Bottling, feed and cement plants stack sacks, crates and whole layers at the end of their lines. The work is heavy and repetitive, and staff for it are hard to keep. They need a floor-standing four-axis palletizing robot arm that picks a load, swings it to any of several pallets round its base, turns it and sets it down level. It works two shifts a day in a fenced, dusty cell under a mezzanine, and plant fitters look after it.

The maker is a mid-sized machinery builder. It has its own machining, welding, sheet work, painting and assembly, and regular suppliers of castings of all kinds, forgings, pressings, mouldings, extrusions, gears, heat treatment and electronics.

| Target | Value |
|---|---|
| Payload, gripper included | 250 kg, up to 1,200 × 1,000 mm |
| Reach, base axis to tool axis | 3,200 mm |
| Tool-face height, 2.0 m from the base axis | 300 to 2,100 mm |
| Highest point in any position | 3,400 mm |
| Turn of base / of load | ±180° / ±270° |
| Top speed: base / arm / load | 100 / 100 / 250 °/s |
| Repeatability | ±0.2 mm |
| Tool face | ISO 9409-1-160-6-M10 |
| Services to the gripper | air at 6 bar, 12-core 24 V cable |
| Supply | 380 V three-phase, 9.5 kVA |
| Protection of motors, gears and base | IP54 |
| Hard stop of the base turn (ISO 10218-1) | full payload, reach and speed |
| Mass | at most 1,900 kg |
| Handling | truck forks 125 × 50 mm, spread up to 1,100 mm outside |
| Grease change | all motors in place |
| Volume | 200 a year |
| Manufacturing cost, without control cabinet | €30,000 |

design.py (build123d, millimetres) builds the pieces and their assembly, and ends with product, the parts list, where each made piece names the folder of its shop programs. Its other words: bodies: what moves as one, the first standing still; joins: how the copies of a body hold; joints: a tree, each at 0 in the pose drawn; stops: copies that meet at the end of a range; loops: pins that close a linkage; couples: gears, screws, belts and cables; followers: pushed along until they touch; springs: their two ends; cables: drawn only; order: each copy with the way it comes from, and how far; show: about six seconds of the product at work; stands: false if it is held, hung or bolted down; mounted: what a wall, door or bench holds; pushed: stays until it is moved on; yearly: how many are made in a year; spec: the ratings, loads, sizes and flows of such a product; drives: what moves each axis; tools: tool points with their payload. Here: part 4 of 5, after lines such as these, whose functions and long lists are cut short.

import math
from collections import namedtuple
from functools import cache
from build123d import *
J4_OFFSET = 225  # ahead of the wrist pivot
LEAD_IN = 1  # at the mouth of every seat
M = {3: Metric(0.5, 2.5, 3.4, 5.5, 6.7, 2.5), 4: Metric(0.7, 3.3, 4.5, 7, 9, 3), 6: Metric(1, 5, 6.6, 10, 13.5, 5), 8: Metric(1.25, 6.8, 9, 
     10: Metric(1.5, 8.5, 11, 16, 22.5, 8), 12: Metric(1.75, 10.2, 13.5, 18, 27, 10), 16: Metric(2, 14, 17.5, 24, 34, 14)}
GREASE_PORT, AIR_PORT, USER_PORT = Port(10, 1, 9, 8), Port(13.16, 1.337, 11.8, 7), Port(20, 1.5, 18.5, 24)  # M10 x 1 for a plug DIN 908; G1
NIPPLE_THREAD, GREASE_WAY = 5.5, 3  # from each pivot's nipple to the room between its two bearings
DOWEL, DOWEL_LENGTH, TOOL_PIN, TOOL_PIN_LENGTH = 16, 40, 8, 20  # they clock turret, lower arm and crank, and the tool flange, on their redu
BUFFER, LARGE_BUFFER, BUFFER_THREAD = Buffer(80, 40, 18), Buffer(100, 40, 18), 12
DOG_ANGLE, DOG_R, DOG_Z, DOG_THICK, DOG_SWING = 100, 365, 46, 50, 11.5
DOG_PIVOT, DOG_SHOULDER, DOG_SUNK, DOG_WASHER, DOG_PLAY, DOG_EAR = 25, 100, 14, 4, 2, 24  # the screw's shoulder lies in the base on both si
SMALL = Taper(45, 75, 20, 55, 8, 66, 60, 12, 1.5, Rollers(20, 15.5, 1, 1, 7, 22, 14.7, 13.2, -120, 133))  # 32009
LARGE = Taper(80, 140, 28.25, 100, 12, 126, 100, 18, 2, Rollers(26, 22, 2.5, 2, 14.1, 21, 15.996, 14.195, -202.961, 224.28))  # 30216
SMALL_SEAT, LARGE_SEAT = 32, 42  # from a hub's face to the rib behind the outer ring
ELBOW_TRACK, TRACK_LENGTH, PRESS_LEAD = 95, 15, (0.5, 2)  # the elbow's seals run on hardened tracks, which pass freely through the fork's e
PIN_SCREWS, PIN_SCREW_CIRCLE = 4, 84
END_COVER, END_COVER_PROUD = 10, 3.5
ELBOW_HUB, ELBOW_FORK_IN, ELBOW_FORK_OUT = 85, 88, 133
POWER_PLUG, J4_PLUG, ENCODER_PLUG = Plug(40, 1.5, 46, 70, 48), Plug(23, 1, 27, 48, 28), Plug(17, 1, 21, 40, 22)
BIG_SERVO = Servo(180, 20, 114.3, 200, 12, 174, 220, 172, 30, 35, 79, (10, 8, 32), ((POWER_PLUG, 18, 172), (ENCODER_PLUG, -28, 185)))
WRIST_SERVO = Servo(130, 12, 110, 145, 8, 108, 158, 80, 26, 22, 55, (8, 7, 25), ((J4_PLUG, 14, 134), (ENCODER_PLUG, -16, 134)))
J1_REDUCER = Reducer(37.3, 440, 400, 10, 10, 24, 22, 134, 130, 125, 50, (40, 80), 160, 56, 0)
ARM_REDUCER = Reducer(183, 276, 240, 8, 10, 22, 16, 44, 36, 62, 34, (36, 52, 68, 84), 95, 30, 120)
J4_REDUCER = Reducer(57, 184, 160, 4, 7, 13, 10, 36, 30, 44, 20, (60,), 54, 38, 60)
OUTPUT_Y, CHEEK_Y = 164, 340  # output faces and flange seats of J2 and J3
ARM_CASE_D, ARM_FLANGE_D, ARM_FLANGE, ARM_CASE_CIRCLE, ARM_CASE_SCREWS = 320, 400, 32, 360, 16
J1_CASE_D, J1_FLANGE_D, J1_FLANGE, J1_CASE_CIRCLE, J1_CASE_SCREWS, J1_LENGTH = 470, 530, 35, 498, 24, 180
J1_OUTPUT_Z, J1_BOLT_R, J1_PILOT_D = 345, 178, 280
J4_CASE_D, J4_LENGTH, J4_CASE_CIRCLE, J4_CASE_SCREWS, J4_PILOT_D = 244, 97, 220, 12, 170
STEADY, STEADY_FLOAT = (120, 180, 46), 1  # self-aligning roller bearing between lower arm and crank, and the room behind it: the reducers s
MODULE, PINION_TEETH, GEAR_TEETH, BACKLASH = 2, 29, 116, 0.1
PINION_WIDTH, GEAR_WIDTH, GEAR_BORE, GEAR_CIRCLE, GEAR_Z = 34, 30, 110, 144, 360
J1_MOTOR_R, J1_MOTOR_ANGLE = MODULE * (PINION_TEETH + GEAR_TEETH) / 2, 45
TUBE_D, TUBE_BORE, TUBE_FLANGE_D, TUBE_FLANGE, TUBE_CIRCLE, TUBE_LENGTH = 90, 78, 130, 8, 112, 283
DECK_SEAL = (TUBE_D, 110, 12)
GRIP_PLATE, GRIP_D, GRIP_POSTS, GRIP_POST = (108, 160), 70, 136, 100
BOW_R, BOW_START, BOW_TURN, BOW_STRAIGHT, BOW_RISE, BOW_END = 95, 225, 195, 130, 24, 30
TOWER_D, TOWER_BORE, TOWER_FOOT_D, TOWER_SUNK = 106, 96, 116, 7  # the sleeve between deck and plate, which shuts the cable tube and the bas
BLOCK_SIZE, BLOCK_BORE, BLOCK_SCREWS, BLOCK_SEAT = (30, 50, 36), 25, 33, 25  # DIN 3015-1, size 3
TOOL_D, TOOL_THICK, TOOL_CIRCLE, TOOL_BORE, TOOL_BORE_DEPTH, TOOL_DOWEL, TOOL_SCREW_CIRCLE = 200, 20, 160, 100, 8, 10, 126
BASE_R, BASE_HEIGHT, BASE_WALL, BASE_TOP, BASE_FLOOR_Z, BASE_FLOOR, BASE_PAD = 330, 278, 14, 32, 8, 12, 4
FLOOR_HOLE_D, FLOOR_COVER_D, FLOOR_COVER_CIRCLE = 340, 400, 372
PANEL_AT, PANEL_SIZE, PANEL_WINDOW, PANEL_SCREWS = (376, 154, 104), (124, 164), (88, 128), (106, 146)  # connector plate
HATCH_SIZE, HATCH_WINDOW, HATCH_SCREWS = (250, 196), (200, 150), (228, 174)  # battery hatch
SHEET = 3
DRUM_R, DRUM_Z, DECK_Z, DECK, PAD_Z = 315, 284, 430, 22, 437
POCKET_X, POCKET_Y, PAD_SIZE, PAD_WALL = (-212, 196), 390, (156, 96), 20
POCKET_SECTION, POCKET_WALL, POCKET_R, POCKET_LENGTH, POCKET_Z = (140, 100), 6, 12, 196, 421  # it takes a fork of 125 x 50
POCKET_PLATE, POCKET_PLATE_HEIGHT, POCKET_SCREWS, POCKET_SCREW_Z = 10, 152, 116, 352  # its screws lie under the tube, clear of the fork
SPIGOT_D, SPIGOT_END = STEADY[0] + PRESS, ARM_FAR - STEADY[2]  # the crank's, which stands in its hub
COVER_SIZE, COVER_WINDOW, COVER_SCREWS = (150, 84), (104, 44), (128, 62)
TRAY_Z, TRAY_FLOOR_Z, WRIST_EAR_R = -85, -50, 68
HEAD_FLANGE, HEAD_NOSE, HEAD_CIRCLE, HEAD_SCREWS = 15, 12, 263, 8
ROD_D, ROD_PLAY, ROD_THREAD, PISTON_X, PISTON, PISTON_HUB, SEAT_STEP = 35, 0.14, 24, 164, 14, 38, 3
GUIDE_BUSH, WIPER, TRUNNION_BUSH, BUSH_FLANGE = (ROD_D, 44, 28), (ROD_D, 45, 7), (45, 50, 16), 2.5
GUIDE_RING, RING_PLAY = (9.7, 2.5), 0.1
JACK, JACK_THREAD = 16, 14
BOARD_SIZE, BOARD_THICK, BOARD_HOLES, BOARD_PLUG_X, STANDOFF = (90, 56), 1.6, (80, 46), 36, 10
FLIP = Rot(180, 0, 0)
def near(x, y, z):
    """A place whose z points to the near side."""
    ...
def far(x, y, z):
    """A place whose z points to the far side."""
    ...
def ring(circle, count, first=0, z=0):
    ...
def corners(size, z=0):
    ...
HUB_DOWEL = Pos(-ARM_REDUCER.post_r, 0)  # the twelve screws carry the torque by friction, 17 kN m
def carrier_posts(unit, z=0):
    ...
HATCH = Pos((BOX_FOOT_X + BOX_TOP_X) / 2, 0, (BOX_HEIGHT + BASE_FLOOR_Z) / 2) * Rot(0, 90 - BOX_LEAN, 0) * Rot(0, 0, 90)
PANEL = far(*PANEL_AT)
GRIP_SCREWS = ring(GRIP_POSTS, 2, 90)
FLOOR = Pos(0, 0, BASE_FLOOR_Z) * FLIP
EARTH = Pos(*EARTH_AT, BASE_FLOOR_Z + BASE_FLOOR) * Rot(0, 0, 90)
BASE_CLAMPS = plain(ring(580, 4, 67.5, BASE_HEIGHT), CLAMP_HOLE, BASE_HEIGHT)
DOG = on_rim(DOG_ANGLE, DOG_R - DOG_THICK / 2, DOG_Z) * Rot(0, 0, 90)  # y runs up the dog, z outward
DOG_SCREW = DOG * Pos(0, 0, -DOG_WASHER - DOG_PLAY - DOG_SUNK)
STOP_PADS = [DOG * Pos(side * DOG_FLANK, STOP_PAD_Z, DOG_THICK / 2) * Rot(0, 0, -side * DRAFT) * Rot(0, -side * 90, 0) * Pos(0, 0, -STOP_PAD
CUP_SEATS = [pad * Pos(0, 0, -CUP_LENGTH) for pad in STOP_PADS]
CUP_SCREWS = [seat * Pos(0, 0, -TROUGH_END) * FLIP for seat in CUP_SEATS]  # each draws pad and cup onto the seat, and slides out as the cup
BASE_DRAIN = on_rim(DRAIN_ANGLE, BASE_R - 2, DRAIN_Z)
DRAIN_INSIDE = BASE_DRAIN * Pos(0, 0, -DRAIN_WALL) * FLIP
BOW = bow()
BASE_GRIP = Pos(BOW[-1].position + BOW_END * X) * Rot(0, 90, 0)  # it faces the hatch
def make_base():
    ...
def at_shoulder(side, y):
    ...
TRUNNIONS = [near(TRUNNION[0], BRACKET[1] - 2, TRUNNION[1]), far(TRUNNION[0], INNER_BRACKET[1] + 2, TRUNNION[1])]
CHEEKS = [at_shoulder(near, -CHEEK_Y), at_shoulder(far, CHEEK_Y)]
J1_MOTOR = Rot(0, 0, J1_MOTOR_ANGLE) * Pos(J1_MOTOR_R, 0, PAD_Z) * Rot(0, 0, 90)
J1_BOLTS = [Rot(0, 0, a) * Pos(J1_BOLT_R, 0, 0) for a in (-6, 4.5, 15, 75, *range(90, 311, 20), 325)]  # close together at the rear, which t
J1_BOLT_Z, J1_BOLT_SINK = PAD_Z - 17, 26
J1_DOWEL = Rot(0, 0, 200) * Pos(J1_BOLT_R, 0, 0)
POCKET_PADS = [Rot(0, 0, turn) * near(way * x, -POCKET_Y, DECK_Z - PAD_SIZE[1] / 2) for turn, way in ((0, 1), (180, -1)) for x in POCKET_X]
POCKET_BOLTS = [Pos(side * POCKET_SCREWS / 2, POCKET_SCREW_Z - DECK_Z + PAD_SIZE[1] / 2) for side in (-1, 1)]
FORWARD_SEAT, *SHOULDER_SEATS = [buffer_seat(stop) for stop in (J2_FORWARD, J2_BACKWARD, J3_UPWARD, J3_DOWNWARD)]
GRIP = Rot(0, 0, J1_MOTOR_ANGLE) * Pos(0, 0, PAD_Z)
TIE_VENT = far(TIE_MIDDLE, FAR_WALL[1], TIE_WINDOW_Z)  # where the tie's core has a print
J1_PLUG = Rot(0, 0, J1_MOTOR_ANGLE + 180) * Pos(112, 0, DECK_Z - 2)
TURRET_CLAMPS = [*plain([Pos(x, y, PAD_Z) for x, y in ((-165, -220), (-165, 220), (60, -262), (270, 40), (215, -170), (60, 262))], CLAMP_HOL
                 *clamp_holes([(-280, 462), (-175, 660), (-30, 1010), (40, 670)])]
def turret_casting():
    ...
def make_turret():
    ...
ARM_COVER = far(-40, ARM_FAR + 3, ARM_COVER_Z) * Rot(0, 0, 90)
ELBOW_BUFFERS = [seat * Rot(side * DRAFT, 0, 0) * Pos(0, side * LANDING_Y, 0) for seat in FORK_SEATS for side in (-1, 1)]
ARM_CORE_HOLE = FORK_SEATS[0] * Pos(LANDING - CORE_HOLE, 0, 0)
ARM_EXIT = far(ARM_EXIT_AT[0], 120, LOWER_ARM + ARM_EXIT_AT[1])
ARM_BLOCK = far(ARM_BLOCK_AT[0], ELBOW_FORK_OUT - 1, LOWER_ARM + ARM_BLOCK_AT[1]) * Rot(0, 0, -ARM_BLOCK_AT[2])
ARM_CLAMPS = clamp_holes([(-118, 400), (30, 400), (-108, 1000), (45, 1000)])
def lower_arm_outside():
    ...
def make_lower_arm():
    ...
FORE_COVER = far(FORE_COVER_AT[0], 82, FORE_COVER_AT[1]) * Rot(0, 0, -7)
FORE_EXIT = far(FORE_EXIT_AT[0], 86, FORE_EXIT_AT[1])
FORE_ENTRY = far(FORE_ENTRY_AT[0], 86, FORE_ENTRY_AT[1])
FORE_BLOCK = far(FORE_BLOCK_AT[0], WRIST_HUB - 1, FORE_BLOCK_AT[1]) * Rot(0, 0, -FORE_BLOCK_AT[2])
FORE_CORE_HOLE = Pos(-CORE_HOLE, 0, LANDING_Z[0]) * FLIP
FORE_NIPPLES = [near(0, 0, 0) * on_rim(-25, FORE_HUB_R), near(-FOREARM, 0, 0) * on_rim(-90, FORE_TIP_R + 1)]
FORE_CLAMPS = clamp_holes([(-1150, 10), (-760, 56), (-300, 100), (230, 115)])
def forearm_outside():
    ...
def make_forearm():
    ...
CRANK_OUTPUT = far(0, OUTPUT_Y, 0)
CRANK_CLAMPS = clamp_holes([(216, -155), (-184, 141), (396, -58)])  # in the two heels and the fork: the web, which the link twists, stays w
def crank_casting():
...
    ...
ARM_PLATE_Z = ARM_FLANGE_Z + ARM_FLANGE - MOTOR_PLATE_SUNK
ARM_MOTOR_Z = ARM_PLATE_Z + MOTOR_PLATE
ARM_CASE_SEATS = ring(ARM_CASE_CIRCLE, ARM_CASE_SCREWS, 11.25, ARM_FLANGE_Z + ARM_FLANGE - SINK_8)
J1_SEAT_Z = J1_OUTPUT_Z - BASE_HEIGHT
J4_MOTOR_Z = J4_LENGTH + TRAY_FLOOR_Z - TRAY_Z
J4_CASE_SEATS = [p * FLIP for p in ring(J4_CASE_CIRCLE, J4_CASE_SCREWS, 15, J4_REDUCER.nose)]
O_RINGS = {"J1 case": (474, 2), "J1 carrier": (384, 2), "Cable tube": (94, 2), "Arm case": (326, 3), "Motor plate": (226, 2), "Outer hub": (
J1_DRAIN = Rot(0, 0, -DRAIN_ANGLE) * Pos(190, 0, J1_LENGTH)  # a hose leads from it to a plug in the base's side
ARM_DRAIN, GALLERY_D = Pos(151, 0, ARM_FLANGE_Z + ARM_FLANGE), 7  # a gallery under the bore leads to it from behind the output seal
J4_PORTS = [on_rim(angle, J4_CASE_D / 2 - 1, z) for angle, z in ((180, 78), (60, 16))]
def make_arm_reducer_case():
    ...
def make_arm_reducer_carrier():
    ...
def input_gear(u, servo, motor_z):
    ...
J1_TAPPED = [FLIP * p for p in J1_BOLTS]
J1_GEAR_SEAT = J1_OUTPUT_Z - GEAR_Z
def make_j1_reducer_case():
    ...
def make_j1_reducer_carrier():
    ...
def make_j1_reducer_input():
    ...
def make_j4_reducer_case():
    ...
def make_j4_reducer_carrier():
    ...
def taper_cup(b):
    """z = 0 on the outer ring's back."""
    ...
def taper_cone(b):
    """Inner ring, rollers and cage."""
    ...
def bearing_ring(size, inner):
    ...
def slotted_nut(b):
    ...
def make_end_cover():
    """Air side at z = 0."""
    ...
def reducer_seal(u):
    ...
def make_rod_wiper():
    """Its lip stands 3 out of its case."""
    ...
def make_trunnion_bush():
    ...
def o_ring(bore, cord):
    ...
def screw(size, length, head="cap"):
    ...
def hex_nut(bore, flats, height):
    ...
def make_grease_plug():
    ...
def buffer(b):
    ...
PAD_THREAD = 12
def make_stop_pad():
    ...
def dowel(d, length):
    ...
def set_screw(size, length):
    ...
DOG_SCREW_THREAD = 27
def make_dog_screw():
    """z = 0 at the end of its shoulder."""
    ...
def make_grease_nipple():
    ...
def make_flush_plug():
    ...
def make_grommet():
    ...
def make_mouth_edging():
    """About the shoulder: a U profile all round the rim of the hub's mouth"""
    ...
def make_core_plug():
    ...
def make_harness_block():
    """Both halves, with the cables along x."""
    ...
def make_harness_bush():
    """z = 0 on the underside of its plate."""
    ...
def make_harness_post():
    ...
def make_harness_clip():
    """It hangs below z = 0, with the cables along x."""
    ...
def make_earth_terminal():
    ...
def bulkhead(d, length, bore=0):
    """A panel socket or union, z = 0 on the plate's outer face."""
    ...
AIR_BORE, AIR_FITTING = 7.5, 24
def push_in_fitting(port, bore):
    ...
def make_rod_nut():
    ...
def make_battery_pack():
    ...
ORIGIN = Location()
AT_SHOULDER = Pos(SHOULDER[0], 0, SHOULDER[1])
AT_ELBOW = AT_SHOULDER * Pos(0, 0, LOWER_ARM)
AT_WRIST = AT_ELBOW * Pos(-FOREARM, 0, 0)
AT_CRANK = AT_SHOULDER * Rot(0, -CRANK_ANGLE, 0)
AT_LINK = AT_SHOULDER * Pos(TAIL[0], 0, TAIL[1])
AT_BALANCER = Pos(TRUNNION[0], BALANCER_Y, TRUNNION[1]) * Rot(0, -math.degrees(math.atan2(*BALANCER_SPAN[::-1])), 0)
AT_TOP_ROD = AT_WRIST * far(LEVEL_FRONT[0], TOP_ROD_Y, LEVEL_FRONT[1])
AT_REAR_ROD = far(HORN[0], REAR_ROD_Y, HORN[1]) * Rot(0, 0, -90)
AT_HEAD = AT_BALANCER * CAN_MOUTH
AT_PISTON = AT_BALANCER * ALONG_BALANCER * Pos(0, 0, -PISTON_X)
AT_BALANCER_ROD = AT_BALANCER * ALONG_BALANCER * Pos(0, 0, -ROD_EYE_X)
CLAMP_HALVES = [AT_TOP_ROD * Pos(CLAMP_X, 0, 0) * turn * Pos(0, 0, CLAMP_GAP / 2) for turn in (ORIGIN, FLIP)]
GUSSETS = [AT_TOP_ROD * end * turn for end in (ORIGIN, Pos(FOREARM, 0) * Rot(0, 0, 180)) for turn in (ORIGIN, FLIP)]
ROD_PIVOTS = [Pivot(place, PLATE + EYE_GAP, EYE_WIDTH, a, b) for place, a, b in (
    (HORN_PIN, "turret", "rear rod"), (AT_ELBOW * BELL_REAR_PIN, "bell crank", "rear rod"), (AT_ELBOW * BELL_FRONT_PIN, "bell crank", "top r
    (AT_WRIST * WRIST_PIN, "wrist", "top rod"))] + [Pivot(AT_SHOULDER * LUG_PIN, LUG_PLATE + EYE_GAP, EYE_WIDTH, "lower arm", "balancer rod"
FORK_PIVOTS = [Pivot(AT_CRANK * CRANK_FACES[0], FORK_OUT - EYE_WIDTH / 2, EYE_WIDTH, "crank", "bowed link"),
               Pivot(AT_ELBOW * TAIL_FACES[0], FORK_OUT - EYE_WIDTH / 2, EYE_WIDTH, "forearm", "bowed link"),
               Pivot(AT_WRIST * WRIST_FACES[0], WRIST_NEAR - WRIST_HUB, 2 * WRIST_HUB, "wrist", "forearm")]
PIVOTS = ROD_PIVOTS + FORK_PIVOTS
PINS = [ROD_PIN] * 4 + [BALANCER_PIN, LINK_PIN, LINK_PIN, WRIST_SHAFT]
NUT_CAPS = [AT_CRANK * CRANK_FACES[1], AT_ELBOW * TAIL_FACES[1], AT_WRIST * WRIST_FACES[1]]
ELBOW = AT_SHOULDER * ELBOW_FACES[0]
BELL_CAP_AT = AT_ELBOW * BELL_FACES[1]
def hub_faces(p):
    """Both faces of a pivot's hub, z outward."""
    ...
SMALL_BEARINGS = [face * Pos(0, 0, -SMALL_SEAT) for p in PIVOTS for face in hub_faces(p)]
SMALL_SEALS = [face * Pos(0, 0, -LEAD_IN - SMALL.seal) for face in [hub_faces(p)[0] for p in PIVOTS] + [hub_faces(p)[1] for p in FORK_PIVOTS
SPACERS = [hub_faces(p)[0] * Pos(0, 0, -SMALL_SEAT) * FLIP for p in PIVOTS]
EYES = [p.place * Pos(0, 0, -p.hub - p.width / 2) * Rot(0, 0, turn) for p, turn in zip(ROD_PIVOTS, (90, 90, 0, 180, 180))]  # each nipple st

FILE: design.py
NIPPLES = [*[eye * EYE_NIPPLE for eye in EYES], *[AT_LINK * p for p in LINK_NIPPLES], *[AT_ELBOW * p for p in (*FORE_NIPPLES, BELL_NIPPLE)], AT_HEAD * HEAD_NIPPLE]
ELBOW_HUB_FACES = [AT_ELBOW * face for face in (near(0, -ELBOW_HUB, 0), far(0, ELBOW_HUB, 0), BELL_FACES[0])]
LARGE_BEARINGS = [face * Pos(0, 0, -LARGE_SEAT) for face in ELBOW_HUB_FACES] + [BELL_CAP_AT * Pos(0, 0, -BELL_CAP_SEAT)]

J1_UNIT = Pos(0, 0, J1_OUTPUT_Z) * FLIP
ARM_UNITS = [at_shoulder(near, -OUTPUT_Y), AT_CRANK * CRANK_OUTPUT]  # the carriers of J2 and J3
ARM_CASES = [at_shoulder(near, -OUTPUT_Y) * Rot(0, 0, -90), at_shoulder(far, OUTPUT_Y) * Rot(0, 0, 90)]  # drains and sockets downward
ARM_MOTORS = [case * Pos(0, 0, ARM_MOTOR_Z) for case in ARM_CASES]
BIG_MOTORS = [J1_MOTOR, *ARM_MOTORS]
J4_UNIT = AT_WRIST * Pos(-J4_OFFSET, 0, TRAY_Z - J4_LENGTH)
WRIST_MOTOR = AT_WRIST * J4_MOTOR
TOOL = J4_UNIT * Pos(0, 0, -TOOL_THICK) * FLIP
GEAR_PHASE = -90 * PINION_TEETH / GEAR_TEETH  # turns a tooth of the gear into a gap of the pinion
PINION_AT = J1_MOTOR * Pos(0, 0, -BIG_SERVO.shaft)
GEAR_AT = Pos(0, 0, GEAR_Z) * Rot(0, 0, J1_MOTOR_ANGLE + GEAR_PHASE)
TUBE_AT = Pos(0, 0, J1_OUTPUT_Z - J1_LENGTH)
PLUGS = [m * p for m in BIG_MOTORS for p in servo_sockets(BIG_SERVO)] + [WRIST_MOTOR * p for p in servo_sockets(WRIST_SERVO)]
COVERS = [AT_SHOULDER * ARM_COVER, AT_ELBOW * FORE_COVER]
CLIPS = [*COVERS, AT_WRIST * WRIST_CLIP]
GROMMETS = [AT_SHOULDER * ARM_EXIT, AT_ELBOW * FORE_ENTRY, AT_ELBOW * FORE_EXIT]
CORE_PLUGS = [AT_SHOULDER * ARM_CORE_HOLE, AT_ELBOW * FORE_CORE_HOLE, TIE_VENT]
BLOCKS = [AT_SHOULDER * ARM_BLOCK, AT_ELBOW * FORE_BLOCK]
BUFFERS = [*SHOULDER_SEATS, *[AT_SHOULDER * p for p in ELBOW_BUFFERS]]
DOWELS = [J1_DOWEL * Pos(0, 0, J1_OUTPUT_Z), *[u * HUB_DOWEL for u in ARM_UNITS]]
POCKET_PLATES = [pad * POCKET_PLATE_AT for pad in POCKET_PADS]
POCKETS = [pad * Pos(0, POCKET_Z - DECK_Z + PAD_SIZE[1] / 2, POCKET_PLATE) for pad in POCKET_PADS]
PORTS = {name: PANEL * Pos(x, y, SHEET) for name, (x, y, _) in PANEL_PORTS.items()}
BEHIND_HATCH = HATCH * Pos(0, 0, SHEET - STANDOFF)
GRIP_PLATES = [GRIP * Pos(0, 0, GRIP_POST), BASE_GRIP]
GRIP_BUSHES = [Pos(GRIP_PLATES[0].position), BOW[-1] * Pos(0, 0, BOW_END + SHEET) * FLIP]
GREASE_PLACES = [J1_PLUG, *[p for m, c in zip(ARM_MOTORS, ARM_CASES) for p in (m * ARM_FILLER, c * ARM_DRAIN)], *[J4_UNIT * p for p in J4_PORTS]]
DRAIN_ENDS = [J1_UNIT * J1_DRAIN, DRAIN_INSIDE]
RED_GREASE_PLUGS, PLUG_RING = 5, 1
BOARD = BEHIND_HATCH * Pos(*BOARD_AT) * FLIP
BATTERY = BEHIND_HATCH * Pos(*BATTERY_AT) * FLIP
COVER_SCREW_PLACES = [*[FLOOR * p for p in ring(FLOOR_COVER_CIRCLE, 6, z=SHEET)], *[PANEL * p for p in corners(PANEL_SCREWS, SHEET)],
                      *[HATCH * p for p in corners(HATCH_SCREWS, SHEET)], *[c * p for c in COVERS for p in corners(COVER_SCREWS, SHEET)]]


def stacked(units, u, which):
    return [unit * Pos(0, 0, reducer_stack(u)[k]) for unit in units for k in which]


def laid_in(size, places, way):
    """O-rings that lie on the floor of their grooves."""
    piece = o_ring(*size)
    return [place * Pos(0, 0, way * 0.28 * size[1]) * piece for place in places]


# Flush plugs close the hold-down holes in the sides, and in the base's top and floor; those in deck and tray stay open as drains
Plugged = namedtuple("Plugged", "place casting holes")
RED_PLUGGED = {"Turret": Plugged(ORIGIN, turret_casting, TURRET_CLAMPS[-4:]), "Lower arm": Plugged(AT_SHOULDER, lower_arm_outside, ARM_CLAMPS),
               "Crank": Plugged(AT_CRANK, crank_casting, CRANK_CLAMPS), "Forearm": Plugged(AT_ELBOW, forearm_outside, FORE_CLAMPS),
               "Bell crank": Plugged(AT_ELBOW, bell_crank_outside, BELL_CLAMPS), "Wrist": Plugged(AT_WRIST, wrist_casting, WRIST_CLAMPS[:3])}
BLACK_PLUGGED = {"Bowed link": Plugged(AT_LINK, link_casting, LINK_CLAMPS)}
BASE_PLUGS = [h.place * mouth for mouth in (Pos(0, 0, -BASE_PAD), Pos(0, 0, BASE_FLOOR_Z - BASE_HEIGHT) * FLIP) for h in BASE_CLAMPS]


def mouths(plugged):
    """Where the hold-down holes of each casting come out: first on its near side, then on its far side."""
    places = []
    for p in plugged.values():
        walls = [[point for point, _ in p.casting().find_intersection_points(h.place.z_axis)] for h in p.holes]
        places += [p.place * side(*outermost(points, key=lambda v: v.Y)) for side, outermost in ((near, min), (far, max)) for points in walls]
    return places


if __name__ == "__main__":
    rod_pin, link_pin, trunnion, rod_eye, pocket = make_rod_pin(), make_link_pin(), make_trunnion(), make_rod_eye(), make_fork_pocket()
    sleeve, nut_cap, motor_plate, clamp_half, arm_cover = make_pivot_sleeve(), make_nut_cap(), make_motor_plate(), make_clamp_half(), make_arm_cover()
    copies_of = lambda piece, places: [place * piece for place in places]
    assembly = Compound(children=[
        ORIGIN * make_base(),  # Base-1
        ORIGIN * make_turret(),  # Turret-1
        AT_SHOULDER * make_lower_arm(),  # Lower arm-1
        AT_CRANK * make_crank(),  # Crank-1
        AT_LINK * make_bowed_link(),  # Bowed link-1
        AT_ELBOW * make_forearm(),  # Forearm-1
        AT_ELBOW * make_bell_crank(),  # Bell crank-1
        AT_WRIST * make_wrist(),  # Wrist-1
        AT_TOP_ROD * make_top_rod(),  # Top rod-1
        AT_REAR_ROD * make_rear_rod(),  # Rear rod-1
        *copies_of(rod_eye, EYES),  # Rod eye
        *copies_of(make_rod_gusset(), GUSSETS),  # Rod gusset
        *copies_of(clamp_half, CLAMP_HALVES),  # Clamp half
        *copies_of(pocket, POCKETS),  # Fork pocket
        *copies_of(make_pocket_plate(), POCKET_PLATES),  # Pocket plate
        DOG * make_stop_dog(),  # Stop dog-1
        *copies_of(make_crush_cup(), CUP_SEATS),  # Crush cup
        *copies_of(rod_pin, [p.place for p in ROD_PIVOTS[:4]]),  # Rod pin
        ROD_PIVOTS[4].place * make_balancer_pin(),  # Balancer pin-1
        *copies_of(link_pin, [p.place for p in FORK_PIVOTS[:2]]),  # Link pin
        FORK_PIVOTS[2].place * make_wrist_shaft(),  # Wrist shaft-1
        *copies_of(sleeve, [p.place * Pos(0, 0, -pin.nut) for p, pin in zip(FORK_PIVOTS, PINS[-3:])]),  # Pivot sleeve
        *copies_of(nut_cap, NUT_CAPS),  # Nut cap
        *copies_of(make_pivot_spacer(), SPACERS[:-1]),  # Pivot spacer
        SPACERS[-1] * make_wrist_spacer(),  # Wrist spacer-1

        LARGE_BEARINGS[0] * Pos(0, 0, LARGE_STEP) * FLIP * make_elbow_spacer(),  # Elbow spacer-1
        LARGE_BEARINGS[2] * Pos(0, 0, LARGE_STEP) * FLIP * make_bell_crank_spacer(),  # Bell crank spacer-1
        ELBOW * make_elbow_shaft(),  # Elbow shaft-1
        ELBOW * make_elbow_cap(),  # Elbow cap-1
        ELBOW_HUB_FACES[1] * Pos(0, 0, -LARGE_BACK) * make_elbow_sleeve(),  # Elbow sleeve-1
        BELL_CAP_AT * make_bell_crank_cap(),  # Bell crank cap-1
        *copies_of(motor_plate, ARM_MOTORS),  # Motor plate
        TOOL * make_tool_flange(),  # Tool flange-1
        TUBE_AT * make_cable_tube(),  # Cable tube-1
        TUBE_AT * make_tube_liner(),  # Tube liner-1
        Pos(0, 0, PAD_Z - TOWER_SUNK) * make_harness_tower(),  # Harness tower-1
        GEAR_AT * make_centre_gear(),  # Centre gear-1
        PINION_AT * make_pinion(),  # Pinion-1
        PINION_AT * FLIP * make_end_washer(),  # End washer-1
        AT_BALANCER * make_balancer_barrel(),  # Balancer barrel-1
        AT_HEAD * make_balancer_head(),  # Balancer head-1
        AT_BALANCER_ROD * make_balancer_rod(),  # Balancer rod-1
        AT_PISTON * make_spring_flange(),  # Spring flange-1
        AT_PISTON * make_outer_spring(),  # Outer spring-1
        AT_PISTON * Pos(0, 0, SEAT_STEP) * make_middle_spring(),  # Middle spring-1
        AT_PISTON * Pos(0, 0, 2 * SEAT_STEP) * make_inner_spring(),  # Inner spring-1
        *copies_of(trunnion, TRUNNIONS),  # Trunnion
        *copies_of(arm_cover, COVERS),  # Arm cover
        PANEL * make_connector_plate(),  # Connector plate-1
        HATCH * make_battery_hatch(),  # Battery hatch-1
        FLOOR * make_floor_cover(),  # Floor cover-1
        BOARD * make_encoder_board(),  # Encoder board-1
        *copies_of(make_harness_plate(), GRIP_PLATES),  # Harness plate
        *copies_of(servo_frame(BIG_SERVO), BIG_MOTORS),  # Servo frame
        *copies_of(servo_winding(BIG_SERVO), BIG_MOTORS),  # Servo stator
        *copies_of(servo_rotor(BIG_SERVO), BIG_MOTORS),  # Servo rotor
        *copies_of(servo_bearing(BIG_SERVO), [m * p for m in BIG_MOTORS for p in servo_bearing_places(BIG_SERVO)]),  # Servo bearing
        *copies_of(servo_brake(BIG_SERVO), BIG_MOTORS),  # Servo brake
        *copies_of(servo_encoder(BIG_SERVO), BIG_MOTORS),  # Servo encoder
        *copies_of(servo_cap(BIG_SERVO), BIG_MOTORS),  # Servo cap
        *copies_of(shaft_key(BIG_SERVO), BIG_MOTORS),  # Servo key
        WRIST_MOTOR * servo_frame(WRIST_SERVO),  # J4 servo frame-1
        WRIST_MOTOR * servo_winding(WRIST_SERVO),  # J4 servo stator-1
        WRIST_MOTOR * servo_rotor(WRIST_SERVO),  # J4 servo rotor-1
        *copies_of(servo_bearing(WRIST_SERVO), [WRIST_MOTOR * p for p in servo_bearing_places(WRIST_SERVO)]),  # J4 servo bearing
        WRIST_MOTOR * servo_brake(WRIST_SERVO),  # J4 servo brake-1
        WRIST_MOTOR * servo_encoder(WRIST_SERVO),  # J4 servo encoder-1
        WRIST_MOTOR * servo_cap(WRIST_SERVO),  # J4 servo cap-1
        WRIST_MOTOR * shaft_key(WRIST_SERVO),  # J4 servo key-1
        *copies_of(motor_plug(POWER_PLUG), PLUGS[:6:2]),  # Power plug
        PLUGS[6] * motor_plug(J4_PLUG),  # J4 power plug-1
        *copies_of(motor_plug(ENCODER_PLUG), PLUGS[1::2]),  # Encoder plug
        J1_UNIT * make_j1_reducer_case(),  # J1 reducer case-1
        J1_UNIT * make_j1_reducer_carrier(),  # J1 reducer carrier-1
        J1_UNIT * Rot(0, 0, -J1_MOTOR_ANGLE - GEAR_PHASE) * make_j1_reducer_input(),  # J1 reducer input-1
        *copies_of(crankshaft(J1_REDUCER), [J1_UNIT * p for p in crank_places(J1_REDUCER)]),  # J1 reducer crankshaft
        *copies_of(cycloid_disc(J1_REDUCER), stacked([J1_UNIT], J1_REDUCER, (1, 2))),  # J1 reducer disc
        *copies_of(main_bearing(J1_REDUCER), stacked([J1_UNIT], J1_REDUCER, (0, 3))),  # J1 reducer bearing
        J1_UNIT * Pos(0, 0, J1_REDUCER.nose) * reducer_seal(J1_REDUCER),  # J1 reducer seal-1
        *copies_of(make_arm_reducer_case(), ARM_CASES),  # Arm reducer case
        *copies_of(make_arm_reducer_carrier(), ARM_UNITS),  # Arm reducer carrier
        *copies_of(input_gear(ARM_REDUCER, BIG_SERVO, ARM_MOTOR_Z), [m * Pos(0, 0, -ARM_MOTOR_Z) for m in ARM_MOTORS]),  # Arm reducer input
        *copies_of(crankshaft(ARM_REDUCER), [u * p for u in ARM_UNITS for p in crank_places(ARM_REDUCER)]),  # Arm reducer crankshaft
        *copies_of(cycloid_disc(ARM_REDUCER), stacked(ARM_UNITS, ARM_REDUCER, (1, 2))),  # Arm reducer disc
        *copies_of(main_bearing(ARM_REDUCER), stacked(ARM_CASES, ARM_REDUCER, (0, 3))),  # Arm reducer bearing
        *copies_of(reducer_seal(ARM_REDUCER), [c * Pos(0, 0, ARM_REDUCER.nose) for c in ARM_CASES]),  # Arm reducer seal
        J4_UNIT * make_j4_reducer_case(),  # J4 reducer case-1
        J4_UNIT * make_j4_reducer_carrier(),  # J4 reducer carrier-1
        WRIST_MOTOR * Pos(0, 0, -J4_MOTOR_Z) * input_gear(J4_REDUCER, WRIST_SERVO, J4_MOTOR_Z),  # J4 reducer input-1
        *copies_of(crankshaft(J4_REDUCER), [J4_UNIT * p for p in crank_places(J4_REDUCER)]),  # J4 reducer crankshaft
        *copies_of(cycloid_disc(J4_REDUCER), stacked([J4_UNIT], J4_REDUCER, (1, 2))),  # J4 reducer disc
        *copies_of(main_bearing(J4_REDUCER), stacked([J4_UNIT], J4_REDUCER, (0, 3))),  # J4 reducer bearing
        J4_UNIT * Pos(0, 0, J4_REDUCER.nose) * reducer_seal(J4_REDUCER),  # J4 reducer seal-1
        *copies_of(taper_cup(SMALL), SMALL_BEARINGS),  # Pivot bearing outer ring
        *copies_of(taper_cone(SMALL), SMALL_BEARINGS),  # Pivot bearing inner ring
        *copies_of(taper_cup(LARGE), LARGE_BEARINGS),  # Elbow bearing outer ring
        *copies_of(taper_cone(LARGE), LARGE_BEARINGS),  # Elbow bearing inner ring
        AT_SHOULDER * far(0, SPIGOT_END, 0) * bearing_ring(STEADY, False),  # Crank bearing outer ring-1
        AT_SHOULDER * far(0, SPIGOT_END, 0) * bearing_ring(STEADY, True),  # Crank bearing inner ring-1
        *copies_of(lip_seal(PIN_JOURNAL, SMALL.outer, SMALL.seal), SMALL_SEALS),  # Pivot seal
        *copies_of(lip_seal(ELBOW_TRACK, LARGE.outer, LARGE.seal), [face * Pos(0, 0, -LEAD_IN - LARGE.seal) for face in ELBOW_HUB_FACES]),  # Elbow seal
        Pos(0, 0, PAD_Z - TOWER_SUNK - LEAD_IN) * FLIP * lip_seal(DECK_SEAL[0] - FIT, *DECK_SEAL[1:]),  # Deck seal-1
        *copies_of(make_end_cover(), [hub_faces(p)[1] * Pos(0, 0, END_COVER_PROUD) * FLIP for p in ROD_PIVOTS]),  # End cover
        *copies_of(slotted_nut(SMALL), [p.place * Pos(0, 0, -pin.nut) * FLIP for p, pin in zip(PIVOTS, PINS)]),  # Pivot nut
        ELBOW * Pos(0, 0, -ELBOW_SHAFT.nut) * FLIP * slotted_nut(LARGE),  # Elbow nut-1
        *copies_of(make_trunnion_bush(), [AT_BALANCER * CAN_SEATS[side][0].place for side in ("near", "far")]),  # Trunnion bush
        AT_HEAD * tube(*GUIDE_BUSH[:2], -HEAD_HUB, BUSH_END),  # Guide bush-1
        AT_HEAD * Pos(0, 0, WIPER_SEAT) * make_rod_wiper(),  # Rod wiper-1
        AT_PISTON * Pos(0, 0, RING_GROOVE[0] + RING_PLAY) * tube(2 * RING_R, 2 * (RING_R + GUIDE_RING[1]), 0, GUIDE_RING[0]),  # Guide ring-1
        AT_BALANCER_ROD * Pos(0, 0, ROD_NUT) * FLIP * make_rod_nut(),  # Rod nut-1
        AT_BALANCER * CAN_JACK * set_screw(JACK, 16),  # Jack plug-1
        *laid_in(servo_ring(BIG_SERVO), BIG_MOTORS, 1),  # Servo O-ring
        *laid_in(servo_ring(WRIST_SERVO), [WRIST_MOTOR], 1),  # J4 servo O-ring
        *laid_in(O_RINGS["J1 case"], [J1_UNIT * Pos(0, 0, J1_SEAT_Z)], -1),  # J1 case O-ring
        *laid_in(O_RINGS["J1 carrier"], [J1_UNIT], 1),  # J1 carrier O-ring
        *laid_in(O_RINGS["Cable tube"], [TUBE_AT], 1),  # Cable tube O-ring
        *laid_in(O_RINGS["Arm case"], CHEEKS, 1),  # Arm case O-ring
        *laid_in(O_RINGS["Motor plate"], [c * Pos(0, 0, ARM_PLATE_Z) for c in ARM_CASES], -1),  # Motor plate O-ring
        *laid_in(O_RINGS["Outer hub"], ARM_UNITS, 1),  # Outer hub O-ring
        *laid_in(O_RINGS["Inner hub"], ARM_UNITS, 1),  # Inner hub O-ring
        *laid_in(O_RINGS["J4 case"], [J4_UNIT * Pos(0, 0, J4_LENGTH)], -1),  # J4 case O-ring
        BELL_CAP_AT * Pos(0, 0, sum(BELL_GROOVE[1:]) / 2) * o_ring(BELL_GROOVE[0], 3),  # Cap O-ring-1
        *copies_of(screw(12, 55), ring(J1_CASE_CIRCLE, J1_CASE_SCREWS, z=BASE_HEIGHT + J1_FLANGE)),  # J1 case screw
        *copies_of(screw(16, 100), [p * Pos(0, 0, J1_BOLT_Z) for p in J1_BOLTS]),  # Turret screw
        *copies_of(dowel(DOWEL, DOWEL_LENGTH), [p * Pos(0, 0, -DOWEL_LENGTH / 2) for p in DOWELS]),  # Dowel
        TOOL * TOOL_PIN_AT * Pos(0, 0, -TOOL_THICK - TOOL_PIN_LENGTH / 2) * dowel(TOOL_PIN, TOOL_PIN_LENGTH),  # Flange dowel-1
        *copies_of(screw(12, 45), [c * p for c in ARM_CASES for p in ARM_CASE_SEATS]),  # Arm case screw
        *copies_of(screw(16, 130), [u * p for u in ARM_UNITS for p in carrier_posts(ARM_REDUCER, reducer_stack(ARM_REDUCER)[-1])]),  # Hub screw
        *copies_of(screw(8, 35), [m * p * Pos(0, 0, -SINK_8) for m in ARM_MOTORS for p in MOTOR_PLATE_SCREWS]),  # Motor plate screw
        *copies_of(screw(12, 35), [m * p for m in BIG_MOTORS for p in ring(BIG_SERVO.circle, 4, 45, BIG_SERVO.flange)]),  # Servo screw
        *copies_of(screw(12, 55), [c * Pos(0, 0, reducer_stack(ARM_REDUCER)[-1] + 2) * FLIP for c in ARM_CASES]),  # Input gear screw
        J4_UNIT * Pos(0, 0, reducer_stack(J4_REDUCER)[-1] + 2) * FLIP * screw(6, 20),  # J4 input screw-1
        PINION_AT * FLIP * Pos(0, 0, END_WASHER) * screw(12, 30, "sunk"),  # Pinion screw-1
        *copies_of(screw(8, 40), [GEAR_AT * h.place for h in GEAR_HOLES]),  # Gear screw
        *copies_of(screw(6, 20), [TUBE_AT * p for p in TUBE_SCREWS]),  # Tube screw
        *copies_of(screw(8, 110), [J4_UNIT * p for p in J4_CASE_SEATS]),  # J4 case screw
        *copies_of(screw(8, 25), [WRIST_MOTOR * p for p in ring(WRIST_SERVO.circle, 4, 45, WRIST_SERVO.flange)]),  # J4 servo screw
        *copies_of(screw(10, 25), [TOOL * p * Pos(0, 0, -SINK_10) for p in TOOL_SCREWS]),  # Flange screw
        *copies_of(screw(6, 20, "sunk"), [p.place * h.place for p in PIVOTS[:-1] for h in PIN_HEAD_HOLES]),  # Pin screw
        *copies_of(screw(6, 20, "sunk"), [p * h.place for p in [PIVOTS[-1].place, *TRUNNIONS] for h in PIN_HEAD_HOLES]),  # Black pin screw
        *copies_of(screw(6, 35, "sunk"), [p * h.place for p in NUT_CAPS for h in NUT_CAP_HOLES]),  # Nut cap screw
        *copies_of(screw(8, 20, "sunk"), [ELBOW * h.place for h in ELBOW_CAP_HOLES] + [BELL_CAP_AT * h.place for h in BELL_CAP_HOLES]),  # Cap screw
        *copies_of(screw(8, 30), [AT_HEAD * h.place for h in HEAD_HOLES[:HEAD_SCREWS]]),  # Head screw
        *copies_of(screw(8, 40), [p * CLAMP_SINKS[0].place * Pos(0, 0, -SINK_8) for p in CLAMP_HALVES]),  # Clamp screw
        *copies_of(screw(16, 35), [pad * p * Pos(0, 0, POCKET_PLATE) for pad in POCKET_PADS for p in POCKET_BOLTS]),  # Pocket screw
        DOG_SCREW * make_dog_screw(),  # Dog screw-1
        *copies_of(tube(DOG_PIVOT, 44, 0, DOG_WASHER), [DOG * Pos(0, 0, z) for z in (-DOG_WASHER - DOG_PLAY / 2, DOG_THICK + DOG_PLAY / 2)]),  # Dog washer
        *copies_of(make_stop_pad(), STOP_PADS),  # Stop pad
        *copies_of(screw(BUFFER_THREAD, 140, "sunk"), CUP_SCREWS),  # Cup screw
        *copies_of(make_grease_nipple(), NIPPLES),  # Grease nipple
        *copies_of(screw(6, 12, "button"), COVER_SCREW_PLACES),  # Cover screw
        *copies_of(make_grease_plug(), [p * Pos(0, 0, PLUG_RING) for p in GREASE_PLACES[:RED_GREASE_PLUGS]]),  # Grease plug
        *copies_of(make_grease_plug(), [p * Pos(0, 0, PLUG_RING) for p in GREASE_PLACES[RED_GREASE_PLUGS:]]),  # Black grease plug
        *copies_of(tube(10.2, 14, 0, PLUG_RING), GREASE_PLACES),  # Plug ring
        *copies_of(make_flush_plug(), mouths(RED_PLUGGED)),  # Red flush plug
        *copies_of(make_flush_plug(), mouths(BLACK_PLUGGED) + BASE_PLUGS),  # Black flush plug
        *copies_of(buffer(BUFFER), BUFFERS),  # Buffer
        FORWARD_SEAT * buffer(LARGE_BUFFER),  # Large buffer-1
        *copies_of(make_grommet(), GROMMETS),  # Grommet
        AT_SHOULDER * make_mouth_edging(),  # Mouth edging-1
        *copies_of(make_core_plug(), CORE_PLUGS),  # Core plug
        *copies_of(make_harness_block(), BLOCKS),  # Harness block
        *copies_of(screw(6, 35), [b * p for b in BLOCKS for p in ring(BLOCK_SCREWS, 2, 90, BLOCK_SEAT)]),  # Block screw
        *copies_of(make_harness_post(), [GRIP * p for p in GRIP_SCREWS]),  # Harness post
        *copies_of(make_harness_bush(), GRIP_BUSHES),  # Harness bush
        *copies_of(make_harness_clip(), CLIPS),  # Harness clip
        CLIPS[2] * Pos(0, 0, -10) * FLIP * set_screw(6, 20),  # Clip stud-1
        *copies_of(screw(6, 12, "button"), [p * Pos(0, 0, SHEET) for p in [*COVERS, *[plate * s for plate in GRIP_PLATES for s in GRIP_SCREWS]]]),  # Harness screw
        EARTH * make_earth_terminal(),  # Earth terminal-1
        EARTH * Pos(0, 0, 1) * screw(6, 10),  # Earth screw-1
        PORTS["power"] * bulkhead(PANEL_PORTS["power"][2], 30),  # Power socket-1
        PORTS["encoder"] * bulkhead(PANEL_PORTS["encoder"][2], 24),  # Encoder socket-1
        PORTS["air"] * bulkhead(PANEL_PORTS["air"][2], 18, AIR_BORE),  # Air port-1
        PORTS["user"] * bulkhead(USER_PORT.d, 18),  # User socket-1
        AT_WRIST * TOOL_SOCKET * bulkhead(USER_PORT.d, 18),  # Tool socket-1
        *copies_of(push_in_fitting(AIR_PORT, AIR_BORE), [AT_WRIST * p for p in AIR_WAY]),  # Air fitting
        *copies_of(push_in_fitting(GREASE_PORT, GALLERY_D), DRAIN_ENDS),  # Drain fitting
        BASE_DRAIN * set_screw(GREASE_PORT.d, GREASE_PORT.length),  # Drain plug-1
        PORTS["power"] * Pos(0, 0, -SHEET) * FLIP * hex_nut(PANEL_PORTS["power"][2], 70, 6),  # Power socket nut-1
        PORTS["encoder"] * Pos(0, 0, -SHEET) * FLIP * hex_nut(PANEL_PORTS["encoder"][2], 36, 4),  # Encoder socket nut-1
        PORTS["air"] * Pos(0, 0, -SHEET) * FLIP * hex_nut(PANEL_PORTS["air"][2], 19, 2.8),  # Air port nut-1
        PORTS["user"] * Pos(0, 0, -SHEET) * FLIP * hex_nut(USER_PORT.d, 24, 3),  # User socket nut-1
        *copies_of(tube(3, STANDOFF_D, 0, STANDOFF), [HATCH * Pos(x, y, SHEET) * FLIP for x, y in BOARD_POSTS + BATTERY_POSTS]),  # Standoff
        *copies_of(screw(3, 8), [BOARD * p for p in corners(BOARD_HOLES, BOARD_THICK)] + [BATTERY * Pos(0, side * BATTERY_SCREWS / 2, 2) for side in (-1, 1)]),  # Board screw
        BATTERY * make_battery_pack(),  # Battery pack-1
    ])


# ======== The product

RED, BLACK = "#c4161f paint", "#2b2d30 paint"
STEEL, BRIGHT, RUBBER, URETHANE = "blackened steel", "steel", "black rubber", "#8e1418 plastic"
DUCTILE, ALLOY, MILD, STRUCTURAL = "ductile iron", "alloy steel 42CrMo4", "mild steel S235", "structural steel S355"


def xyz(v):
    return [round(a, 3) for a in (v.position if isinstance(v, Location) else v)]


def some(name, first=1, last=None):
    return [f"{name}-{k}" for k in range(first, (last or first) + 1)]


def share(name, each, index):
    """The copies that belong to the index-th of several equal units."""
    return some(name, each * index + 1, each * (index + 1))


def thread(d, pitch, place, length, male=False):
    return {"male": male, "d": d, "pitch": pitch, "from": xyz(place), "to": xyz(place * Pos(0, 0, -length))}

def tapped_in(places, size, depth):
    return [thread(size, M[size].pitch, p, depth) for p in places]


def port_threads(places, port, male=False):
    return [thread(port.d, port.pitch, p, port.length + (0 if male else 2), male) for p in places]


def bought(name, material, finish, grams, threads=None):
    return {"bought": name, "material": material, "finish": finish, "grams": grams, **({"threads": threads} if threads else {})}


def servo_pieces(prefix, name, s, grams):
    parts = {"frame": ("aluminium", BLACK), "stator": ("copper", "copper"), "rotor": ("steel", BRIGHT), "bearing": ("steel", BRIGHT), "brake": ("steel", STEEL),
             "encoder": ("PC", "black plastic"), "cap": ("PC", RED), "key": ("steel", BRIGHT)}
    threads = {"frame": [thread(plug.thread, plug.pitch, p, 10) for p, (plug, _, _) in zip(servo_sockets(s), s.sockets)], "rotor": tapped_in([Pos(0, 0, -s.shaft) * FLIP], end_screw(s), 26)}
    return {f"{prefix} {part}": bought(name, *look, g, threads.get(part)) for (part, look), g in zip(parts.items(), grams)}


def reducer_pieces(prefix, name, finish, grams, threads):
    parts = ("case", "carrier", "input", "crankshaft", "disc", "bearing", "seal")
    return {f"{prefix} {part}": bought(name, "rubber NBR" if part == "seal" else "steel", {"case": finish, "seal": RUBBER}.get(part, BRIGHT), g, threads.get(part)) for part, g in zip(parts, grams)}


MADE = {
    "Base": (DUCTILE, BLACK), "Turret": (DUCTILE, RED), "Lower arm": (DUCTILE, RED), "Crank": (DUCTILE, RED), "Bowed link": (DUCTILE, BLACK), "Forearm": (DUCTILE, RED),
    "Bell crank": (DUCTILE, RED), "Wrist": (DUCTILE, RED), "Top rod": (STRUCTURAL, BLACK), "Rear rod": (STRUCTURAL, BLACK), "Rod eye": (STRUCTURAL, BLACK),
    "Clamp half": ("aluminium 6061-T6", BLACK), "Fork pocket": (STRUCTURAL, BLACK), "Rod pin": (ALLOY, RED), "Balancer pin": (ALLOY, RED), "Link pin": (ALLOY, RED),
    "Wrist shaft": (ALLOY, BLACK), "Pivot sleeve": ("steel C45", BRIGHT), "Nut cap": ("aluminium 6061-T6", RED), "Elbow shaft": (ALLOY, BRIGHT), "Elbow cap": (MILD, BLACK),
    "Elbow sleeve": ("steel C45", BRIGHT), "Bell crank cap": (MILD, RED), "Motor plate": (MILD, RED), "Tool flange": ("steel C45", STEEL), "Cable tube": (STRUCTURAL, "zinc steel"),
    "Centre gear": ("case-hardening steel 16MnCr5", BRIGHT), "Pinion": ("case-hardening steel 16MnCr5", BRIGHT), "End washer": ("steel C45", BRIGHT),
    "Balancer barrel": (DUCTILE, BLACK), "Balancer head": (STRUCTURAL, BLACK), "Balancer rod": ("steel C45", "chrome"), "Spring flange": (STRUCTURAL, BRIGHT),
    "Outer spring": ("spring steel", BRIGHT), "Middle spring": ("spring steel", BRIGHT), "Inner spring": ("spring steel", BRIGHT), "Trunnion": (ALLOY, BLACK),
    "Arm cover": (MILD, RED), "Connector plate": (MILD, BLACK), "Battery hatch": (MILD, BLACK), "Floor cover": (MILD, BLACK), "Encoder board": ("FR4", "green plastic"),
    "Harness plate": (MILD, RED), "Pocket plate": (STRUCTURAL, BLACK), "Stop dog": (STRUCTURAL, BLACK), "Pivot spacer": ("steel C45", BRIGHT), "Wrist spacer": ("steel C45", BRIGHT),
    "Elbow spacer": ("steel C45", BRIGHT), "Bell crank spacer": ("steel C45", BRIGHT), "Crush cup": (STRUCTURAL, "zinc steel"), "Tube liner": ("acetal (POM)", "white plastic"),
    "Harness tower": ("aluminium 6061-T6", RED), "Rod gusset": (STRUCTURAL, BLACK),
}
# Cap screws are of class 12.9, the others 10.9. All but the covers' and the earth's are set with threadlocker, which also seals the hatch's standoffs.
# Covers, caps, pin heads, both ends of the harness tower and the turret screws' heads are bedded in liquid gasket. Neither compound is drawn or listed
SCREWS = {
    "J1 case screw": ("ISO4762 M12x55", STEEL), "Turret screw": ("ISO4762 M16x100", STEEL), "Arm case screw": ("ISO4762 M12x45", RED), "Hub screw": ("ISO4762 M16x130", STEEL),
    "Motor plate screw": ("ISO4762 M8x35", RED), "Servo screw": ("ISO4762 M12x35", STEEL), "Input gear screw": ("ISO4762 M12x55", STEEL), "J4 input screw": ("ISO4762 M6x20", STEEL),
    "Pinion screw": ("ISO10642 M12x30", STEEL), "Gear screw": ("ISO4762 M8x40", STEEL), "Tube screw": ("ISO4762 M6x20", STEEL), "J4 case screw": ("ISO4762 M8x110", STEEL),
    "J4 servo screw": ("ISO4762 M8x25", STEEL), "Flange screw": ("ISO4762 M10x25", STEEL), "Pin screw": ("ISO10642 M6x20", RED), "Black pin screw": ("ISO10642 M6x20", BLACK),
    "Nut cap screw": ("ISO10642 M6x35", RED), "Cap screw": ("ISO10642 M8x20", BLACK), "Head screw": ("ISO4762 M8x30", STEEL), "Clamp screw": ("ISO4762 M8x40", STEEL),
    "Pocket screw": ("ISO4762 M16x35", STEEL), "Cover screw": ("ISO7380 M6x12", STEEL), "Board screw": ("ISO4762 M3x8", "zinc steel"), "Rod nut": ("ISO7040 M24", STEEL),
    "Harness screw": ("ISO7380 M6x12", STEEL), "Earth screw": ("ISO4762 M6x10", "zinc steel"), "Standoff": ("STANDOFF M3x10", "zinc steel"),
    "Dowel": (f"ISO2338 {DOWEL}x{DOWEL_LENGTH}", BRIGHT), "Flange dowel": (f"ISO2338 {TOOL_PIN}x{TOOL_PIN_LENGTH}", BRIGHT), "Dog washer": ("ISO7089 M24", STEEL),
    "Jack plug": (f"ISO4026 M{JACK}x16", BLACK), "Clip stud": ("ISO4026 M6x20", STEEL), "Cup screw": ("ISO10642 M12x140", STEEL), "Block screw": ("ISO4762 M6x35", STEEL),
}
SOCKETS = {"Power socket": ("power", "keyed 25-pole panel socket M63 with cable clamp, 630 V: 9 poles of 70 A, 3 of 25 A, 8 of 13 A, 5 for earth", 420), "Encoder socket": ("encoder", "keyed 26-pole shielded panel socket M32 with cable clamp", 90),
           "Air port": ("air", "push-in bulkhead union M16 for 10 mm hose", 40), "User socket": ("user", "keyed 12-pole panel socket M20 with cable clamp, 60 V 5 A", 54)}
pieces = {
    **{name: {"folder": name.lower().replace(" ", "_"), "material": material, "finish": finish} for name, (material, finish) in MADE.items()},
    **{name: {"bought": size, "finish": finish} for name, (size, finish) in SCREWS.items()},
    **servo_pieces("Servo", "AC servo motor 7.5 kW 380 V, 48 N m at 1500 rpm (119 peak, 4500 rpm at most), with oil seal, 24 V brake of 72 N m, absolute encoder and thermal protector",
                   BIG_SERVO, (6400, 12500, 9800, 400, 4800, 200, 240, 19)),
    **servo_pieces("J4 servo", "AC servo motor 1.8 kW 380 V, 11.5 N m at 1500 rpm (28.7 peak, 3000 rpm at most), with oil seal, 24 V brake of 19 N m, absolute encoder and thermal protector",
                   WRIST_SERVO, (2400, 1600, 2350, 160, 660, 200, 60, 10)),
    **reducer_pieces("J1 reducer", "hollow cycloidal reducer 37.3:1, 4900 N m", BLACK, (54000, 56000, 8000, 3500, 15000, 4500, 300), {
        "case": tapped_in(ring(TUBE_CIRCLE, 4, 45, J1_LENGTH), 6, 15) + port_threads([J1_DRAIN], GREASE_PORT),
        "carrier": tapped_in(J1_TAPPED, 16, 31), "input": tapped_in(ring(GEAR_CIRCLE, 8, z=-1), 8, -J1_GEAR_SEAT - 1)}),
    **reducer_pieces("Arm reducer", "cycloidal reducer 183:1, 7000 N m (17500 peak)", RED, (44000, 22000, 540, 1550, 4600, 2300, 180), {
        "case": tapped_in([p * Pos(0, 0, ARM_PLATE_Z) for p in MOTOR_PLATE_SCREWS], 8, 18) + port_threads([ARM_DRAIN], GREASE_PORT)}),
    **reducer_pieces("J4 reducer", "cycloidal reducer 57:1, 780 N m", BLACK, (14500, 6000, 220, 370, 1200, 560, 60), {
        "case": port_threads(J4_PORTS, GREASE_PORT), "carrier": tapped_in([FLIP * p for p in TOOL_SCREWS], 10, 19)}),
    **{name: bought(what, "zinc", "black plastic", grams, [thread(plug.thread, plug.pitch, ORIGIN, 10, True)]) for name, plug, what, grams in (
        ("Power plug", POWER_PLUG, "keyed motor plug M40 with coupling nut, 630 V: 3 poles of 70 A, earth and a brake pair", 380),
        ("J4 power plug", J4_PLUG, "keyed motor plug M23 with coupling nut, 630 V: 3 poles of 30 A, earth and a brake pair", 110),
        ("Encoder plug", ENCODER_PLUG, "keyed 8-pole shielded signal plug M17 with coupling nut, 60 V", 50))},
    "Pivot bearing outer ring": bought("taper roller bearing 32009, 45 x 75 x 20", "bearing steel 100Cr6", BRIGHT, 110),
    "Pivot bearing inner ring": bought("taper roller bearing 32009, 45 x 75 x 20", "bearing steel 100Cr6", BRIGHT, 220),
    "Elbow bearing outer ring": bought("taper roller bearing 30216, 80 x 140 x 28.25", "bearing steel 100Cr6", BRIGHT, 528),
    "Elbow bearing inner ring": bought("taper roller bearing 30216, 80 x 140 x 28.25", "bearing steel 100Cr6", BRIGHT, 1072),
    "Crank bearing outer ring": bought("sealed spherical roller bearing 23024, 120 x 180 x 46", "bearing steel 100Cr6", BRIGHT, 1900),
    "Crank bearing inner ring": bought("sealed spherical roller bearing 23024, 120 x 180 x 46", "bearing steel 100Cr6", BRIGHT, 2300),
    "Pivot seal": bought("radial lip seal 55 x 75 x 8", "rubber NBR", RUBBER, 25),
    "Elbow seal": bought("radial lip seal 95 x 140 x 12", "rubber NBR", RUBBER, 125),
    "Deck seal": bought("radial lip seal 90 x 110 x 12", "rubber NBR", RUBBER, 55),
    "End cover": bought("end cover seal 75 x 10", "rubber NBR", BLACK, 35),
    "Pivot nut": bought("self-locking slotted nut GUK with nylon ring, M45 x 1.5", "steel", BRIGHT, 120, [thread(SMALL.bore, SMALL.pitch, FLIP, SMALL.nut_width)]),
    "Elbow nut": bought("self-locking slotted nut GUK with nylon ring, M80 x 2", "steel", BRIGHT, 400, [thread(LARGE.bore, LARGE.pitch, FLIP, LARGE.nut_width)]),
    "Trunnion bush": bought("flanged composite bush 45 x 50 x 16, runs dry", "mild steel strip with sintered bronze and PTFE lining", "tin-plated steel", 60),
    "Guide bush": bought("sintered bronze bush 35 x 44 x 28", "sintered bronze", "bronze", 105),
    "Rod wiper": bought("metal-cased rod wiper 35 x 45 x 7/10", "rubber NBR", RUBBER, 12),
    "Guide ring": bought("split piston guide band 9.7 x 2.5 of bronze-filled PTFE, ISO 10766, for a bore of 246", "PTFE", "bronze", 57),
    **{f"{name} O-ring": bought(f"O-ring {bore} x {cord} NBR", "rubber NBR", RUBBER, round(0.003 * (bore + cord) * cord ** 2, 1))
       for name, (bore, cord) in {**O_RINGS, "Servo": servo_ring(BIG_SERVO), "J4 servo": servo_ring(WRIST_SERVO), "Cap": (BELL_GROOVE[0], 3)}.items()},
    **{f"{name} flush plug": bought("flush rubber plug for a 9 hole", "rubber EPDM", finish, 0.5) for name, finish in (("Red", RED), ("Black", BLACK))},
    **{name: bought("screw plug DIN908 M10x1, steel, hexagon socket 5", "steel", finish, 7.3, port_threads([ORIGIN], GREASE_PORT, True))
       for name, finish in (("Grease plug", RED), ("Black grease plug", BLACK))},
    "Plug ring": bought("flat sealing ring DIN 7603 10 x 14 x 1, copper, for M10", "copper", "copper", 0.6),
    **{name: bought(f"polyurethane buffer {b.d} x {b.height}, 92 Shore A, with M{BUFFER_THREAD} stud", "polyurethane rubber", URETHANE, grams, [thread(BUFFER_THREAD, M[BUFFER_THREAD].pitch, ORIGIN, b.stud, True)])
       for name, b, grams in (("Buffer", BUFFER, 380), ("Large buffer", LARGE_BUFFER, 590))},
    "Dog screw": bought("shoulder screw ISO 7379 25 x 100, M20, 12.9", "steel", STEEL, 560, [thread(20, 2.5, ORIGIN, DOG_SCREW_THREAD, True)]),
    "Stop pad": bought("polyurethane buffer 80 x 20, 92 Shore A, with M12 female thread", "polyurethane rubber", URETHANE, 220, tapped_in([FLIP], BUFFER_THREAD, PAD_THREAD)),
    "Drain plug": bought("taper screw plug DIN906 M10x1, steel, hexagon socket 5", "steel", BLACK, 4, port_threads([ORIGIN], GREASE_PORT, True)),
    "Drain fitting": bought("push-in fitting M10x1 with thread sealant, 10 mm tube, straight, 16 bar", "brass", "nickel", 27, port_threads([ORIGIN], GREASE_PORT, True)),
    "Grease nipple": bought("grease nipple M6, DIN 71412 A, straight", "steel", "zinc steel", 3.1, [thread(6, M[6].pitch, ORIGIN, NIPPLE_THREAD, True)]),
    "Tool socket": bought("keyed 12-pole socket M20 with cable clamp, 60 V 5 A", "brass", "black plastic", 54, port_threads([ORIGIN], USER_PORT, True)),
    "Grommet": bought("cable grommet 44", "polyurethane rubber", RUBBER, 15),
    "Mouth edging": bought("grommet strip, U profile for a wall of 16 to 18, 90 Shore A, cut to length", "polyurethane rubber", RUBBER, 113),
    "Core plug": bought("blanking plug for a 44 hole", "rubber EPDM", RUBBER, 10),
    "Harness block": bought("two-part cable clamp DIN 3015-1 size 3, ribbed, for a bundle of 25", "PP", "black plastic", 28),
    "Harness bush": bought("split cable grommet and cord grip 70, IP54, for ten cables", "rubber EPDM", RUBBER, 55),
    "Harness post": bought("steel spacer bolt M6 x 100 with a stud of 10", "steel", "zinc steel", 67, [thread(6, M[6].pitch, ORIGIN, 10, True), *tapped_in([Pos(0, 0, GRIP_POST)], 6, 12)]),
    "Harness clip": bought("stand-off cable clamp that opens, for a bundle of 26, with M6 brass insert", "PA6", "black plastic", 12, tapped_in([ORIGIN], 6, 12)),
    "Earth terminal": bought("bare crimp ring terminal M6, 4-6 mm2", "copper", "tin", 1.9),
    **{name: bought(what, "brass", "nickel", grams, [thread(PANEL_PORTS[port][2], 1.5, ORIGIN, 24, True)]) for name, (port, what, grams) in SOCKETS.items()},
    **{f"{name} nut": bought(f"lock nut M{PANEL_PORTS[port][2]} x 1.5", "brass", "nickel", grams // 9 - 2, [thread(PANEL_PORTS[port][2], 1.5, FLIP, 2.8)]) for name, (port, _, grams) in SOCKETS.items()},
    "Air fitting": bought("push-in pneumatic fitting G1/4 with thread sealant, 10 mm tube, straight, 10 bar", "brass", "nickel", 29, port_threads([ORIGIN], AIR_PORT, True)),
    "Battery pack": bought("encoder battery holder with one 3.6 V lithium thionyl chloride cell ER26500 and lead", "PP", "black plastic", 70),
}


def servo(prefix, k):
    """Its fixed parts and its turning parts."""
    return ([f"{prefix} {part}-{k + 1}" for part in ("frame", "stator", "brake", "encoder", "cap")] + share(f"{prefix} bearing", 2, k), [f"{prefix} {part}-{k + 1}" for part in ("rotor", "key")])


def reducer(prefix, k):
    """Its case, its output and its input."""
    return ([f"{prefix} case-{k + 1}", f"{prefix} seal-{k + 1}", *share(f"{prefix} bearing", 2, k)],
            [f"{prefix} carrier-{k + 1}", *share(f"{prefix} crankshaft", 3, k), *share(f"{prefix} disc", 2, k)], [f"{prefix} input-{k + 1}"])


SERVOS = [servo("Servo", k) for k in range(3)] + [servo("J4 servo", 0)]
REDUCERS = [reducer("J1 reducer", 0), reducer("Arm reducer", 0), reducer("Arm reducer", 1), reducer("J4 reducer", 0)]
PIN_NAMES = [*some("Rod pin", 1, 4), "Balancer pin-1", *some("Link pin", 1, 2), "Wrist shaft-1"]
HUB_NAMES = [*some("Rod eye", 1, 5), "Bowed link-1", "Bowed link-1", "Forearm-1"]
PIN_SCREW_NAMES = [share("Pin screw", PIN_SCREWS, k) for k in range(7)] + [share("Black pin screw", PIN_SCREWS, k) for k in range(3)]
SPACER_NAMES = [*some("Pivot spacer", 1, len(PIVOTS) - 1), "Wrist spacer-1"]
PLUG_NAMES = [[power, f"Encoder plug-{k + 1}"] for k, power in enumerate([*some("Power plug", 1, 3), "J4 power plug-1"])]
HUB_SCREWS = len(carrier_posts(ARM_REDUCER))
FORKED = len(ROD_PIVOTS)  # the pivots from here on stand in a fork
FAR_CLOSURES = some("End cover", 1, FORKED) + some("Pivot seal", len(PIVOTS) + 1, len(PIVOTS) + len(FORK_PIVOTS))

bodies = {
    "base": ["Base-1"],
    "stop dog": ["Stop dog-1"],
    "turret": ["Turret-1", *REDUCERS[0][1], *some("Turret screw", 1, len(J1_BOLTS)), "Deck seal-1", *[c for s in SERVOS[:3] for c in s[0]], *some("Servo screw", 1, 12), *some("Servo O-ring", 1, 3),
               *[c for pair in PLUG_NAMES[:3] for c in pair], *REDUCERS[1][0], *REDUCERS[2][0], *some("Arm case screw", 1, 2 * ARM_CASE_SCREWS), *some("Arm case O-ring", 1, 2), *some("Motor plate", 1, 2),
               *some("Motor plate screw", 1, 16), *some("Motor plate O-ring", 1, 2), *some("Grease plug", 1, RED_GREASE_PLUGS), *some("Plug ring", 1, RED_GREASE_PLUGS), *some("Buffer", 1, 3), "Large buffer-1",
               *some("Fork pocket", 1, 4), *some("Pocket plate", 1, 4), *some("Pocket screw", 1, 8), "Dowel-1", *some("Trunnion", 1, 2), *PIN_SCREW_NAMES[8], *PIN_SCREW_NAMES[9],
               "J1 carrier O-ring-1", *some("Harness post", 1, 2), "Harness tower-1", "Harness plate-1", "Harness bush-1", *some("Harness screw", 3, 4), "Core plug-3"],
    "centre gear": ["Centre gear-1", *REDUCERS[0][2], *some("Gear screw", 1, 8)],
    "J1 rotor": [*SERVOS[0][1], "Pinion-1", "End washer-1", "Pinion screw-1"],
    "lower arm": ["Lower arm-1", *REDUCERS[1][1], *share("Hub screw", HUB_SCREWS, 0), "Dowel-2", "Crank bearing outer ring-1", "Arm cover-1", *some("Cover screw", 15, 18), "Elbow shaft-1", "Elbow cap-1",
                  *some("Cap screw", 1, 9), "Elbow sleeve-1", "Elbow nut-1", *some("Elbow bearing inner ring", 1, 4), "Outer hub O-ring-1", "Inner hub O-ring-1", "Harness clip-1", "Harness screw-1",
                  "Elbow spacer-1", "Bell crank spacer-1", *some("Buffer", 4, 7), "Grommet-1", "Mouth edging-1", "Core plug-1", "Harness block-1", *share("Block screw", 2, 0)],
